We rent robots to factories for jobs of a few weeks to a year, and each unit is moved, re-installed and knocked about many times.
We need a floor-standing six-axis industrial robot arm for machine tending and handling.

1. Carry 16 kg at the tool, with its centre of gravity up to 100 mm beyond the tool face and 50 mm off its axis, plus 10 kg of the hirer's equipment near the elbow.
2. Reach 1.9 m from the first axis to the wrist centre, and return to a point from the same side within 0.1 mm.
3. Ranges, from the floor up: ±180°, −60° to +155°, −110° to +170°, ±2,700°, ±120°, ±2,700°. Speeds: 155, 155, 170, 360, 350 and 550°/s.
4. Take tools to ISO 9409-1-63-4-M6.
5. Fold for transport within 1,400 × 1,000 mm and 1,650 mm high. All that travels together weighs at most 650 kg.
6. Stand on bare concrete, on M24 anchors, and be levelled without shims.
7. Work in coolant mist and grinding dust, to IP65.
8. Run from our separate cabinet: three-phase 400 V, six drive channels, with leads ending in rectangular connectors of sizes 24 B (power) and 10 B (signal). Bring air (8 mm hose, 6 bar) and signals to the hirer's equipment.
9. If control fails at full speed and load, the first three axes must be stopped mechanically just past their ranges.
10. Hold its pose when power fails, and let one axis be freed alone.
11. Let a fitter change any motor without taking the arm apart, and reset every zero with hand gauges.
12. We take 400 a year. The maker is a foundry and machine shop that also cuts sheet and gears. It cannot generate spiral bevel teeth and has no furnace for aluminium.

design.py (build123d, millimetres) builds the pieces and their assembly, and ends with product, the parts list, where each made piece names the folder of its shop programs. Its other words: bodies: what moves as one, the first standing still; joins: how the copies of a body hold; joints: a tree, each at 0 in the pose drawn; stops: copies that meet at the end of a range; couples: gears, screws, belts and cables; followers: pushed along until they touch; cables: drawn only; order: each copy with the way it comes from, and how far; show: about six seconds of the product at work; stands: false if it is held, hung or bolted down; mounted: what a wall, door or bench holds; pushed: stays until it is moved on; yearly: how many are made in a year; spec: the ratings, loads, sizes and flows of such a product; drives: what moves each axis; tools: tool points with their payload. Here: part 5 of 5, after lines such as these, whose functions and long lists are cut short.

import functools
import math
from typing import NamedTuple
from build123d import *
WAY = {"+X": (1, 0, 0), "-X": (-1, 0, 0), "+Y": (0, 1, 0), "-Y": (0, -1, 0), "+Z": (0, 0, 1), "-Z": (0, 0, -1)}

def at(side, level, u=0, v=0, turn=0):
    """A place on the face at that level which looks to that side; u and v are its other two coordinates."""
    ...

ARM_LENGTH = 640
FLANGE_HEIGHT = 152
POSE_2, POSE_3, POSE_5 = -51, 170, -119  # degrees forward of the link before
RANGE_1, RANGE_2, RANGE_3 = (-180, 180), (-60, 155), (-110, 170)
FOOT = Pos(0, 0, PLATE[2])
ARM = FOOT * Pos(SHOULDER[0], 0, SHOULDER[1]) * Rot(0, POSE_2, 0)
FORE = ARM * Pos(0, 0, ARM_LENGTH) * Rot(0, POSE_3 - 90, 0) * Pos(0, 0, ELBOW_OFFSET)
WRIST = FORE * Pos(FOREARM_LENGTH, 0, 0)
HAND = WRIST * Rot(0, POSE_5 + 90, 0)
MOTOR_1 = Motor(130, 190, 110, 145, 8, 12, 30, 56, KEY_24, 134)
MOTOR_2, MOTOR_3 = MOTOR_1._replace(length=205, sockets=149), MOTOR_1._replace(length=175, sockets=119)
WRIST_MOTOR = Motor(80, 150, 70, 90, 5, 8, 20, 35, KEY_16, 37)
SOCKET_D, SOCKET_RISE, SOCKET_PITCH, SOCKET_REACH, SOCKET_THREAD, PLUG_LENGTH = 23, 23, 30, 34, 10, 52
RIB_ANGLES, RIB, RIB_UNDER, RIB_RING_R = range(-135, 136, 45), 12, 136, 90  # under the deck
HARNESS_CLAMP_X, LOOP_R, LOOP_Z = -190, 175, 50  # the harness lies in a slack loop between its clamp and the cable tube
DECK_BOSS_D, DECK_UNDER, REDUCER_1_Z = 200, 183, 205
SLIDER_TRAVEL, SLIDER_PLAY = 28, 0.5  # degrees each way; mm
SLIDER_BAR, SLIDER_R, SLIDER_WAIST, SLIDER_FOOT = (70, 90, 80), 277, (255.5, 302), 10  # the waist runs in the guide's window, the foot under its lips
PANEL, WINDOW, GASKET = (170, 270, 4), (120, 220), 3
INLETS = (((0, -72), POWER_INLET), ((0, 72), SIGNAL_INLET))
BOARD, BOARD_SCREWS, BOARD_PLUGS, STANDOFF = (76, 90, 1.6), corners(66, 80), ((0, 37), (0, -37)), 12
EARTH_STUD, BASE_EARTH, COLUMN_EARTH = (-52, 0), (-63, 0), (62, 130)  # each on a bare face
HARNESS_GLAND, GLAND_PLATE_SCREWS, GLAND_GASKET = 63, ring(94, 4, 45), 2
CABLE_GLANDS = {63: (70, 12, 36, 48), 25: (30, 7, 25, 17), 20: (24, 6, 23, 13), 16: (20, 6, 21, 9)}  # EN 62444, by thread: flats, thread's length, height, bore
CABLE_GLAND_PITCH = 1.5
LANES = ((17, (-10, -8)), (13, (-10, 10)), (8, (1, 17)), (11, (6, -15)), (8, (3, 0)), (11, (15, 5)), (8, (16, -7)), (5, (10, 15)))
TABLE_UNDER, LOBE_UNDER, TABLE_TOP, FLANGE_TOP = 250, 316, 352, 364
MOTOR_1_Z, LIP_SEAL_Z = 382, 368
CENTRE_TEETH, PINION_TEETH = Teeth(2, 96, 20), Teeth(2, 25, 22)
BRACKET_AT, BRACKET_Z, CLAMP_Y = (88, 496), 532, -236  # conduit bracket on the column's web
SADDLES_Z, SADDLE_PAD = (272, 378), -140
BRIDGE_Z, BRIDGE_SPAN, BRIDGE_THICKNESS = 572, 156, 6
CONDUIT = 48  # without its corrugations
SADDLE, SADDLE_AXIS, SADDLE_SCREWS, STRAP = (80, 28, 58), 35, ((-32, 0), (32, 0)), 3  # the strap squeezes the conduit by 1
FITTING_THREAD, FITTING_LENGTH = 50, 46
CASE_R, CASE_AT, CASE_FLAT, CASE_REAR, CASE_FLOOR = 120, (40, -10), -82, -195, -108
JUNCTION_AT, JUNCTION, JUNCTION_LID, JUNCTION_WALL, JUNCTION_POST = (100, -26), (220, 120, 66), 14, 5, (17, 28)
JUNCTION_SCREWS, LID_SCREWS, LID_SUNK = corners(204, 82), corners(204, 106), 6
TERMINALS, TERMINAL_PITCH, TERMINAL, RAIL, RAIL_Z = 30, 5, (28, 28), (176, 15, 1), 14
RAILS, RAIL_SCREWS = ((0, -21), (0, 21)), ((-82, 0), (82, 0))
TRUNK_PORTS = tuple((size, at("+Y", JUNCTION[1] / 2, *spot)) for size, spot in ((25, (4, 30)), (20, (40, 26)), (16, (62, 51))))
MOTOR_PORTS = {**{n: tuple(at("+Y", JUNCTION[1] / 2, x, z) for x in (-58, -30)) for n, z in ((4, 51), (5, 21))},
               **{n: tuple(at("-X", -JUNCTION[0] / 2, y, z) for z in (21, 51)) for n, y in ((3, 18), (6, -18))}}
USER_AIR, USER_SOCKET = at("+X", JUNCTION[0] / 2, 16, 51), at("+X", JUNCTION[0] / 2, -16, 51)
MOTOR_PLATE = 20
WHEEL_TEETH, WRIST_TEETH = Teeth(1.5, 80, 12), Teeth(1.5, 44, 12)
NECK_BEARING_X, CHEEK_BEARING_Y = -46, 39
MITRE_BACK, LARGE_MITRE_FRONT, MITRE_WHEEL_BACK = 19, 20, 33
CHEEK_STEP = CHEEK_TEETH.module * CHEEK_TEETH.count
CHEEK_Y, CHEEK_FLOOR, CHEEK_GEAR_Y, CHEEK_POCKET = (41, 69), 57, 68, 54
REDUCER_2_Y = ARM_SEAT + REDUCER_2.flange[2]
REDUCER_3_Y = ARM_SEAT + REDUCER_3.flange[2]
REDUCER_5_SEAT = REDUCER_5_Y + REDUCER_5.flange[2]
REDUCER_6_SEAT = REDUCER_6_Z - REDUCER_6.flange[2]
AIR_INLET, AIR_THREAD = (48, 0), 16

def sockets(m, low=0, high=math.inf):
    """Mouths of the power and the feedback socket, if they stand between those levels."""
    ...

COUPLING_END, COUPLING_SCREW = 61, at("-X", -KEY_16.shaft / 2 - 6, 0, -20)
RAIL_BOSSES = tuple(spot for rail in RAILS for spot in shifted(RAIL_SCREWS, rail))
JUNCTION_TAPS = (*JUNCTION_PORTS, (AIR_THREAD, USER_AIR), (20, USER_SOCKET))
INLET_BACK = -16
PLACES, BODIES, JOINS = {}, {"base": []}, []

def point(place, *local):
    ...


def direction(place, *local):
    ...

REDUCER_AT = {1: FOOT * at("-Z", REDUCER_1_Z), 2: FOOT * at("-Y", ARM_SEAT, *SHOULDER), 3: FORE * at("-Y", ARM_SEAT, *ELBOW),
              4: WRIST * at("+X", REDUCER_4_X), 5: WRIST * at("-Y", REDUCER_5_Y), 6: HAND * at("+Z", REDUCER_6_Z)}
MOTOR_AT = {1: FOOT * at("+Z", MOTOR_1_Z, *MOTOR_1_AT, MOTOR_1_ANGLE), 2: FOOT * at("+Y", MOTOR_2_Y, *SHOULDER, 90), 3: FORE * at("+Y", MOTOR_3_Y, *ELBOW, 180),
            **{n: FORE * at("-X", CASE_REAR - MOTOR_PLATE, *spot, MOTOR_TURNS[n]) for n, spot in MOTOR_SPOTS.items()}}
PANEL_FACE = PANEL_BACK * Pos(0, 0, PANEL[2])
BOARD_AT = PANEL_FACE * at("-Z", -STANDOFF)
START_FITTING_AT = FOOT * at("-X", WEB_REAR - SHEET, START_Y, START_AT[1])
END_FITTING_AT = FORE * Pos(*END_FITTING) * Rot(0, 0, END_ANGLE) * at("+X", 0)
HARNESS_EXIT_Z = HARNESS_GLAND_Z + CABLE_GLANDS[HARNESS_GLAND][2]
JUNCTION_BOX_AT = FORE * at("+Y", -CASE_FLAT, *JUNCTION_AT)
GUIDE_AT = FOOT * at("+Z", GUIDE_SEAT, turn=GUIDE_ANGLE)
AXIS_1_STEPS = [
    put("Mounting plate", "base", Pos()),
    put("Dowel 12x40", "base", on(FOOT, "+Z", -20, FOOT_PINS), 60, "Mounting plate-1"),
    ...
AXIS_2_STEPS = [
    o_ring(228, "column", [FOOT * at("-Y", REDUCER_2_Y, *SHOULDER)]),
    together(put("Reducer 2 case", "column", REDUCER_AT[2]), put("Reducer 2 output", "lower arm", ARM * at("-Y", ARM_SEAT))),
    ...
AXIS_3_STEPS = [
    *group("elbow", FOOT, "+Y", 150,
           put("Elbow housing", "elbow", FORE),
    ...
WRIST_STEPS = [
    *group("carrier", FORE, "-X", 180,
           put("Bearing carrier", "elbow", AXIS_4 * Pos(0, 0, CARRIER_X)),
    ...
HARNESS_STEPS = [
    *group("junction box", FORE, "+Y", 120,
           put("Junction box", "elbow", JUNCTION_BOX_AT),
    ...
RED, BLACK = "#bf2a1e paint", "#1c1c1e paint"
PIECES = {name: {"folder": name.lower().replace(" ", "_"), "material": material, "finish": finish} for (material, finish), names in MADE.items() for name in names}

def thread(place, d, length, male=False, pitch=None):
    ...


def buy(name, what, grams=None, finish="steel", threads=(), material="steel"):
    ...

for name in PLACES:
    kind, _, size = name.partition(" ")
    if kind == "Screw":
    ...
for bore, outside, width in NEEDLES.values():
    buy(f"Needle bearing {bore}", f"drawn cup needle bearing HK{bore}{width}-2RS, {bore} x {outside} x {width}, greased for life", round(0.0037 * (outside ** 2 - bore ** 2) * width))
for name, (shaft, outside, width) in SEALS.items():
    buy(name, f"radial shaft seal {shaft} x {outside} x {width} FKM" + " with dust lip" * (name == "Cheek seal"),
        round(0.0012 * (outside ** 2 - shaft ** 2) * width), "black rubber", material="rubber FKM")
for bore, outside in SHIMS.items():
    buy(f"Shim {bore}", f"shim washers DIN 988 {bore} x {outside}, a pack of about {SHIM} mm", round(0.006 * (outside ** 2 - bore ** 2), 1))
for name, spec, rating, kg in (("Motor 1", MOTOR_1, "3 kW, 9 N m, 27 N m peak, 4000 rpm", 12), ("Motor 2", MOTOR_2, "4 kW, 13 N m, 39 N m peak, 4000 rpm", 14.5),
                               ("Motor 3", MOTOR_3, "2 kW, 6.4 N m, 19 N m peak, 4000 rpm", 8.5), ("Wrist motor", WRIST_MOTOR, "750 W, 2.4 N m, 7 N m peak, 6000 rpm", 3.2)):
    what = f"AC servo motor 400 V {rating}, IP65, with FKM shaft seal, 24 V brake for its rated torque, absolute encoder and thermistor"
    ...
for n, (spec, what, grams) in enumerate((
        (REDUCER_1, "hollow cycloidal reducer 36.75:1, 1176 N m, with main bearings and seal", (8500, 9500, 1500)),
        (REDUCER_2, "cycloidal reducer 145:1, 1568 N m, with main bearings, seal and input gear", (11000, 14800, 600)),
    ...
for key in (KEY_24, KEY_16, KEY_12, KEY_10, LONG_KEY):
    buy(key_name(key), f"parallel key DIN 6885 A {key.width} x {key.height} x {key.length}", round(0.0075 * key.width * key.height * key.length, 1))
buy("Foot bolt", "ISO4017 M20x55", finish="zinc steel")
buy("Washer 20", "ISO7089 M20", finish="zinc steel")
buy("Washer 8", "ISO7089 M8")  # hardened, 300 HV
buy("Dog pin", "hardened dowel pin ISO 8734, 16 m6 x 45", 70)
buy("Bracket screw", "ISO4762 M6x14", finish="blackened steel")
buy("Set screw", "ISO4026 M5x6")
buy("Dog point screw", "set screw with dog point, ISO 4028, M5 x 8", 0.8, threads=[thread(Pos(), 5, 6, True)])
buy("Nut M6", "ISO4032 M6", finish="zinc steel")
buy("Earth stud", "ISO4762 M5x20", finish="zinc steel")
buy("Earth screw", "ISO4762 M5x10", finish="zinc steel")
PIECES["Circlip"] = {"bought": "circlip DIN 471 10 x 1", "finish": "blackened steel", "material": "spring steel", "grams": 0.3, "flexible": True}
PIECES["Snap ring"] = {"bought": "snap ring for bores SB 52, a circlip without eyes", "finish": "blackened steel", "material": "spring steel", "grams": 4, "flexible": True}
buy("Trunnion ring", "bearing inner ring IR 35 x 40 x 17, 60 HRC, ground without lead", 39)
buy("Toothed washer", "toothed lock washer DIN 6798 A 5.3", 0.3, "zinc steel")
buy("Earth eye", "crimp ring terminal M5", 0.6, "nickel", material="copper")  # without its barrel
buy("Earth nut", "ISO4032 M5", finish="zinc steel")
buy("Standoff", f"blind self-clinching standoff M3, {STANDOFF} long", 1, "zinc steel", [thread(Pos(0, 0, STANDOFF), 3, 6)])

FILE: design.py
buy("Cable sleeve", "slit rubber insert for a pipe clamp, 48 x 38, with two collars", 32, "black rubber", material="rubber NBR")
buy("End washer 8", "shaft end washer 9 x 36 x 4", 30)
buy("End washer 5", "shaft end washer 5.5 x 25 x 3", 11)
buy("Oil plug", "screw plug M10 with bonded seal", 9, "zinc steel", [thread(Pos(), 10, 8, True)])
buy("Grease plug", "screw plug M6 with bonded seal", 3, "zinc steel", [thread(Pos(), 6, 5, True)])
buy("Bonded seal 5", "bonded sealing washer M5", 0.4, "zinc steel")
buy("Bonded seal 16", "bonded sealing washer M16", 2.5, "zinc steel")

buy("Coupling", "keyed steel sleeve coupling, bores 16 and 10", 280, "blackened steel", [thread(COUPLING_SCREW * Pos(0, 0, 2), 5, 8)])
buy("Motor plug", "keyed M23 circular plug, 630 V 30 A", 90, "nickel", [thread(Pos(), SOCKET_D, SOCKET_THREAD, pitch=1)], "brass")
buy("Conduit fitting", "conduit fitting M50 with strain relief and a sealing insert for three leads", 60, "#3a3a3c plastic", [thread(Pos(), FITTING_THREAD, 14, True, 1.5)], "PA6")
buy("Lock nut M50", "lock nut M50 x 1.5", 12, "black plastic", [thread(at("-Z", 0), FITTING_THREAD, 8, pitch=1.5)], "PA6")
buy("Lock nut M16", "lock nut M16 x 1", 5, "nickel", [thread(at("-Z", 0), AIR_THREAD, 5, pitch=1)], "brass")
buy("Air coupling", "bulkhead push-in coupling for 8 mm hose", 40, "nickel", [thread(Pos(), AIR_THREAD, 18, True, 1)], "brass")
ENCLOSURE = "die-cast enclosure 220 x 120 x 80, IP66, with gasketed lid and earth screw, tapped to order"
buy("Junction box", ENCLOSURE, 1000, BLACK,
    [*(thread(place, size, JUNCTION_WALL, pitch=1 if place is USER_AIR else CABLE_GLAND_PITCH) for size, place in JUNCTION_TAPS),
     *(thread(Pos(*spot, JUNCTION[2]), 5, 15) for spot in LID_SCREWS), *(thread(Pos(*spot, RAIL_Z), 4, 9) for spot in RAIL_BOSSES)], "aluminium")
buy("Junction lid", ENCLOSURE, 400, BLACK, material="aluminium")
buy("Terminal strip", f"{TERMINALS} miniature spring terminals 2.5 mm2, 800 V 24 A, earth terminals among them, on a 15 mm rail", 150, "grey plastic", material="PA6")
HARNESS_SEAL = "cable gland M63 x 1.5, IP68, with O-ring, strain relief and a sealing insert for eight leads"
for size, grams in ((HARNESS_GLAND, 380), (25, 55), (20, 35), (16, 22)):
    name, what = ("Harness gland", HARNESS_SEAL) if size == HARNESS_GLAND else (f"Cable gland M{size}", f"cable gland M{size} x 1.5, IP68, with O-ring and strain relief")
    buy(name, what, grams, "nickel", [thread(Pos(), size, CABLE_GLANDS[size][1], True, CABLE_GLAND_PITCH)], "brass")
buy("Harness gland insert", HARNESS_SEAL, 55, "black rubber", material="rubber NBR")
buy("Drain plug", "breather and drain plug M10, IP66, with O-ring", 14, "nickel", [thread(Pos(), 10, 9, True)], "brass")
buy("User socket", "M23 signal socket, 12 poles, IP67, with cap and M20 x 1.5 thread", 50, "nickel", [thread(Pos(), 20, 8, True, CABLE_GLAND_PITCH)], "brass")
buy("Power inlet", "keyed heavy-duty connector, size 24 B, bulkhead socket with gasket, 690 V, modules of 9 poles of 40 A, 12 of 16 A and 12 of 10 A", 420, "grey paint", material="aluminium")
buy("Signal inlet", "keyed heavy-duty connector, size 10 B, bulkhead socket with gasket, three modules of 25 poles", 200, "grey paint", material="aluminium")


def hinge(name, carrier, moves, frame, side, *spot, span=None):
    return {"name": name, "type": "hinge", "on": carrier, "moves": moves, "at": point(frame, *spot), "axis": direction(frame, *WAY[side])} | ({"range": span} if span else {})


def geared(follows, drive, ratio, *between):
    return {"follows": follows, "drive": drive, "ratio": ratio, "between": list(between)}


def reduced(n, follows, ratio):
    return geared(follows, f"axis {n}", ratio, f"Reducer {n} input-1", f"Reducer {n} output-1") | {"unit": True}


def drive(n, name, copy, rated, peak, speed):
    return {"joint": f"axis {n}", "by": [f"{name} stator-{copy}", f"{name} rotor-{copy}"], "rated": rated, "peak": peak, "speed": speed, "brake": True}


def via(body, frame, spot, way):
    return [body, point(frame, *spot), direction(frame, *way)]


def conduit_way(aside=0):
    """From the column's fitting to the elbow's; aside moves a lead off the middle."""
    y = SADDLE_PAD - SADDLE_AXIS + aside
    return [via("column", START_FITTING_AT, (-aside, 0, 12), (0, 0, 1)),
            via("column", START_FITTING_AT, (-aside, 0, FITTING_LENGTH), (0, 0, 1)),
            via("column", FOOT, (aside - 250, -150, 452), (0.3, -1, -0.3)),
            via("column", FOOT, (-110, CLAMP_Y - 10 + aside, 440), (1, 0, 0.2)),
            *(via("column", FOOT, (BRACKET_AT[0] + x, CLAMP_Y + aside, BRACKET_Z - SADDLE_AXIS), (1, 0, 0)) for x in (-18, 18)),
            via("column", FOOT, (225, aside - 250, 522), (1, 0, 0.3)),
            via("lower arm", ARM, (8, aside - 236, -5), (0.75, 0.2, 0.65)),
            via("lower arm", ARM, (14, y - 18, 150), (-0.15, 0.3, 1)),
            via("lower arm", ARM, (0, y, SADDLES_Z[0] - 18), (0, 0, 1)),
            via("lower arm", ARM, (0, y, SADDLES_Z[1] + 18), (0, 0, 1)),
            via("lower arm", ARM, (-14, y - 8, BRIDGE_Z), (-0.05, -0.1, 1)),
            via("lower arm", ARM, (22, aside - 200, 684), (0.85, -0.1, 0.5)),
            via("elbow", FORE, (85, aside - 272, -72), (1, 0, 0.35)),
            via("elbow", END_FITTING_AT, (-aside, 0, FITTING_LENGTH), (0, 0, -1)),
            via("elbow", END_FITTING_AT, (-aside, 0, -16 if aside else 12), (0, 0, -1))]


def riser(source, lane):
    """A lead's diameter, and its way from the back of the panel through the clamp, round the loop and up the cable tube to the gland.
    Clamp and gland grip it, and over a metre between them takes the twist of axis 1."""
    d, (x, y) = LANES[lane]
    clamp = [(Pos(HARNESS_CLAMP_X + side * SADDLE[1] / 2, 0, RIB_UNDER - SADDLE_AXIS), 0.8) for side in (-1, 1)]
    loop = [(at("+Z", LOOP_Z, *spot, heading), 1) for spot, heading in (((20, -LOOP_R), 0), ((LOOP_R, -LOOP_R / 2), 90), ((LOOP_R / 2, 0), 180))]
    return [d, via("base", PANEL_FACE, source, (0, 0, -1)), *(via("base", FOOT * place, (0, -tight * y, tight * x), (1, 0, 0)) for place, tight in clamp + loop),
            via("base", FOOT, (x, y, LOOP_Z + LOOP_R / 2), (0, 0, 1)), via("column", FOOT, (x, y, HARNESS_EXIT_Z + 2), (0, 0, 1))]


def through_gland(size, port, way=1):
    """From the terminals out through a gland of the junction box, or with way = -1 in to them."""
    (x, y, z), top = port.position, RAIL_Z + RAIL[2] + TERMINAL[1]
    over = TERMINAL[0] / 2 * (z > top)
    terminal = (max(x, over - TERMINALS * TERMINAL_PITCH / 2), min(y, RAILS[1][1] + TERMINAL[0] / 2 - over), min(z, top))
    return [via("elbow", JUNCTION_BOX_AT, terminal, direction(port, 0, 0, way)),
            *(via("elbow", JUNCTION_BOX_AT * port, (0, 0, level), (0, 0, way)) for level in (-CABLE_GLANDS[size][1], CABLE_GLANDS[size][2]))][::way]


def trunk(source, lane, aside, end=None):
    """Through the conduit, then round under the forearm's root and up into the junction box."""
    size, port = TRUNK_PORTS[lane]
    *gland, terminal = through_gland(size, port, -1)
    return cable(*riser(source, lane), via("column", START_FITTING_AT, (aside, 0, -20), (0, 0, 1)), *conduit_way(-aside)[1:],
                 via("elbow", FORE, (276 + aside, 0, -132), (-0.5, 1, -0.4)), via("elbow", JUNCTION_BOX_AT * port, (60, 0, 95 - aside), (-1, 0, 0)), *gland, end or terminal)


def inlet(k, x):
    return x, INLETS[k][0][1], INLET_BACK


def plug(n, spec, body, k):
    return via(body, MOTOR_AT[n] * sockets(spec)[k], (0, 0, PLUG_LENGTH), (0, 0, -1))


def cable(d, *through, finish="black rubber"):
    return {"d": d, "finish": finish, "through": list(through)}


EARTH_EYES = (EARTH_STUD[0], EARTH_STUD[1] + 7, -PANEL[2] - 6.5)
# Supply rails, all from the separate cabinet (three-phase 400 V), whose two-channel stop circuit cuts the drives and the brake supply:
#   drive channels 1 to 6, 560 V link; peak 20, 28, 14, 6, 6, 6 A: power inlet (40 A poles for motors 1 to 3, 16 A for 4 to 6),
#     then leads of 4 x 2.5 mm2 to motors 1 and 2, and the power trunk, the junction box and leads of 4 x 1.5 mm2 to motors 3 to 6
#   brakes, 24 V 5 A, with six returns, each switched alone by its drive, or without drive power by the cabinet's hold-to-run release
#     for that axis: power inlet, brake board (a fuse and a surge clamp for each brake), and back to the harness's fan-out behind the inlet,
#     where each pair joins its motor's power lead; 0.9 A for brakes 1 to 3, 0.45 A for 4 to 6
#   encoders and thermistors, 5 V 1 A from the drives' feedback inputs: signal inlet, then leads to motors 1 and 2,
#     and the signal trunk, the junction box and leads to motors 3 to 6
#   earth: power inlet to the earth stud, from there to base and column, by the power trunk to the junction box on the elbow's bare face,
#     and by a core of each power lead to its motor; lower arm and wrist hold no live part
CABLES = [
    cable(CONDUIT, *conduit_way(), finish="#2a2b2f plastic"),
    trunk(inlet(0, 20), 0, -11),
    trunk(inlet(1, 20), 1, 4.5),
    trunk((*AIR_INLET, -16.5), 2, 15.5, via("elbow", JUNCTION_BOX_AT * USER_AIR, (0, 0, -16.5), (0, 0, 1))),
    *(cable(*riser(inlet(k, 0), 3 + k), via("column", FOOT, (-30, 16 * k - 20, 550 + 20 * k), (-1, -0.1, 1)), via("column", FOOT, (-185, 80, 550 + 20 * k), (-0.5, 1, 0)),
            plug(1, MOTOR_1, "column", k)) for k in (0, 1)),
    *(cable(*riser(inlet(k, -20), 5 + k), via("column", FOOT, (82 + 6 * k, 46 - 6 * k, 510 + 16 * k), (0.7, 1, 0.3)), plug(2, MOTOR_2, "column", k)) for k in (0, 1)),
    *(cable(d, *through_gland(16, MOTOR_PORTS[n][k]), *(via("elbow", FORE, (x, y + 12 * k, z), (-1, 0, 0)) for x, y, z in way), plug(n, spec, "elbow", k))
      for n, spec, way in ((3, MOTOR_3, ()), (4, WRIST_MOTOR, ((-60, 194, -144), (CASE_REAR + 20, 180, -130))),
                           (5, WRIST_MOTOR, ((-15, 97, -144), (CASE_REAR + 20, 110, -215))), (6, WRIST_MOTOR, ((CASE_FLOOR, 156, 56), (CASE_REAR + 6, 164, 64))))
      for k, d in ((0, 9), (1, 7))),
    cable(6, via("elbow", JUNCTION_BOX_AT, (TERMINALS * TERMINAL_PITCH / 2, RAILS[0][1], RAIL_Z + TERMINAL[1]), (1, 0, 0)), via("elbow", JUNCTION_BOX_AT * USER_SOCKET, (0, 0, -8), (0, 0, 1))),
    *(cable(6, via("base", PANEL_FACE, inlet(0, x), (0, 0, -1)), via("base", PANEL_FACE, (x / 2, (INLETS[0][0][1] - spot[1]) / 2, -50), (-x, -INLETS[0][0][1] - spot[1], 0)),
            via("base", BOARD_AT, (*spot, BOARD[2]), (0, 0, -1)), finish="red plastic") for x, spot in zip((46, 36), BOARD_PLUGS)),
    cable(5, via("base", PANEL_FACE, inlet(0, -48), (0, 0, -1)), via("base", PANEL_FACE, (-54, -36, -50), (-0.15, 1, 0)),
          via("base", PANEL_FACE, EARTH_EYES, (0, 0, 1)), finish="green plastic"),
    cable(5, via("base", PANEL_FACE, EARTH_EYES, (0, -0.4, -1)), via("base", FOOT, (HARNESS_CLAMP_X, -56, 70), (1, 0, 0.2)),
          via("base", FOOT, (BASE_EARTH[0] - 7, BASE_EARTH[1], DECK_UNDER - 2), (0, 0, 1)), finish="green plastic"),
    cable(*riser(EARTH_EYES, 7), via("column", FOOT, (60, 48, HARNESS_EXIT_Z + 28), (0.6, 1, -0.2)),
          via("column", FOOT, (COLUMN_EARTH[0], COLUMN_EARTH[1] - 7, MOTOR_1_Z + 2), (0, 0.3, -1)), finish="green plastic"),
]

product = {
    "name": "Six-axis industrial robot, 16 kg, 1.9 m",
    "yearly": 400,
    "pieces": PIECES,
    "bodies": BODIES,
    "joins": JOINS,
    # The ranges are the controller's, which also keeps the wrist off the base; the robot works inside a guard
    "joints": [
        hinge("axis 1", "base", "column", FOOT, "+Z", 0, 0, TABLE_UNDER, span=list(RANGE_1)),
        hinge("axis 2", "column", "lower arm", ARM, "+Y", 0, REDUCER_2_Y, 0, span=[a - POSE_2 for a in RANGE_2]),
        hinge("axis 3", "lower arm", "elbow", ARM, "+Y", 0, REDUCER_3_Y, ARM_LENGTH, span=[a - POSE_3 for a in RANGE_3]),
        hinge("axis 4", "elbow", "wrist", REDUCER_AT[4], "+Z", 0, 0, -20, span=[-2700, 2700]),
        hinge("axis 5", "wrist", "hand", WRIST, "+Y", 0, REDUCER_5_SEAT, 0, span=[-120 - POSE_5, 120 - POSE_5]),
        hinge("axis 6", "hand", "flange", HAND, "+Z", 0, 0, REDUCER_6_SEAT + 4, span=[-2700, 2700]),
        hinge("stop slider", "base", "stop slider", GUIDE_AT, "+Z", 0, 0, SLIDER_FOOT, span=[-SLIDER_TRAVEL, SLIDER_TRAVEL]),
        hinge("centre gear", "column", "centre gear", FOOT, "+Z", 0, 0, TABLE_TOP),
        *(hinge(f"rotor {n}", "column" if n < 3 else "elbow", f"rotor {n}", MOTOR_AT[n], "+Z") for n in range(1, 6)),
        hinge("shaft 4", "elbow", "shaft 4", FORE, "+X", CASE_FLOOR, 0, 0),
        hinge("shaft 5", "wrist", "shaft 5", WRIST, "+X", NECK_BEARING_X, 0, 0),
        hinge("shaft 6", "elbow", "shaft 6", FORE, "+X", CASE_REAR - MOTOR_PLATE, 0, 0),
        hinge("mitre wheel", "wrist", "mitre wheel", WRIST, "+Y", 0, -MITRE_WHEEL_BACK, 0),
        hinge("cross shaft", "wrist", "cross shaft", WRIST, "+Y", 0, CHEEK_BEARING_Y, 0),
        hinge("idler", "hand", "idler", HAND, "+Y", 0, CHEEK_GEAR_Y, CHEEK_STEP),
        hinge("upper shaft", "hand", "upper shaft", HAND, "+Y", 0, CHEEK_BEARING_Y, 2 * CHEEK_STEP),
        hinge("generator 6", "hand", "generator 6", HAND, "+Z", 0, 0, REDUCER_6_SEAT)],
    "stops": [{"joint": "stop slider", "at": side * SLIDER_TRAVEL, "between": ["Stop slider-1", "Stop guide-1"]} for side in (-1, 1)],
    "followers": [{"joint": "stop slider", "between": [f"Slider pad-{k}", f"Buffer-{k}"], "pushed": True} for k in (1, 2)],
    # The wrist is a differential: shaft 5 also turns once with axis 4, the cross shaft with axis 5, and shaft 6 with both
    "couples": [
        reduced(1, "centre gear", -36.75),
        geared("rotor 1", "centre gear", -CENTRE_TEETH.count / PINION_TEETH.count, "Pinion 1-1", "Centre gear-1"),
        reduced(2, "rotor 2", 145),
        reduced(3, "rotor 3", -121),
        reduced(4, "shaft 4", -50),
        geared("rotor 4", "shaft 4", WHEEL_TEETH.count / WRIST_TEETH.count, "Pinion 4-1", "Wheel 4-1"),
        reduced(5, "mitre wheel", -50),
        geared("shaft 5", "mitre wheel", -1, "Mitre pinion-1", "Mitre wheel-1"),
        geared("rotor 5", "shaft 5", WHEEL_TEETH.count / WRIST_TEETH.count, "Pinion 5-1", "Wheel 5-1"),
        reduced(6, "generator 6", -50),
        geared("upper shaft", "generator 6", -1, "Small mitre-2", "Small mitre-4"),
        geared("idler", "upper shaft", -1, "Idler-1", "Gear shaft-2"),
        geared("cross shaft", "idler", -1, "Gear shaft-1", "Idler-1"),
        geared("shaft 6", "cross shaft", 1, "Small mitre-3", "Small mitre-1")],
    "drives": [
        drive(1, "Motor 1", 1, 1000, 2500, 155),
        drive(2, "Motor 2", 1, 1500, 3500, 155),
        drive(3, "Motor 3", 1, 600, 1500, 170),
        drive(4, "Wrist motor", 1, 51, 127, 360),
        drive(5, "Wrist motor", 2, 51, 127, 350) | {"with": "axis 4"},
        drive(6, "Wrist motor", 3, 27, 69, 550) | {"with": "axis 5"}],  # it turns with axis 4 as well
    "tools": [{"on": "Tool flange-1", "at": point(HAND, 0, 0, FLANGE_HEIGHT), "payload_kg": 16}],
    "cables": CABLES,
    "order": AXIS_1_STEPS + AXIS_2_STEPS + AXIS_3_STEPS + WRIST_STEPS + HARNESS_STEPS,  # the harness goes in before the straps and the panel close
    "show": [
        {"move": {"axis 1": -40, "axis 2": 55, "axis 3": -80, "axis 5": 150}, "seconds": 1.2},
        {"move": {"axis 2": 100, "axis 3": -90, "axis 5": 170}, "seconds": 0.8},
        {"move": {"axis 1": 10, "axis 2": 60, "axis 3": -100, "axis 4": 90, "axis 6": 90}, "seconds": 1.2},
        {"move": {"axis 1": 60, "axis 2": 100, "axis 3": -90, "axis 4": 0, "axis 6": 180}, "seconds": 1.2},
        {"move": {"axis 1": 0, "axis 2": 0, "axis 3": 0, "axis 5": 0, "axis 6": 0}, "seconds": 1.6}],
    "stands": False,
    "mounted": ["Mounting plate-1"],
    "spec": {"grams": 395000 + 153000, "volts": 400, "ip": 65, "mates": [["Tool flange-1", "PCD 63"]],
             "flows": [{"of": "air", "bar": 6, "bore": 5, "in": point(PANEL_FACE, *AIR_INLET, 21), "out": point(PANEL_FACE, *AIR_INLET, -14)}]},  # the hose takes it on from there
}
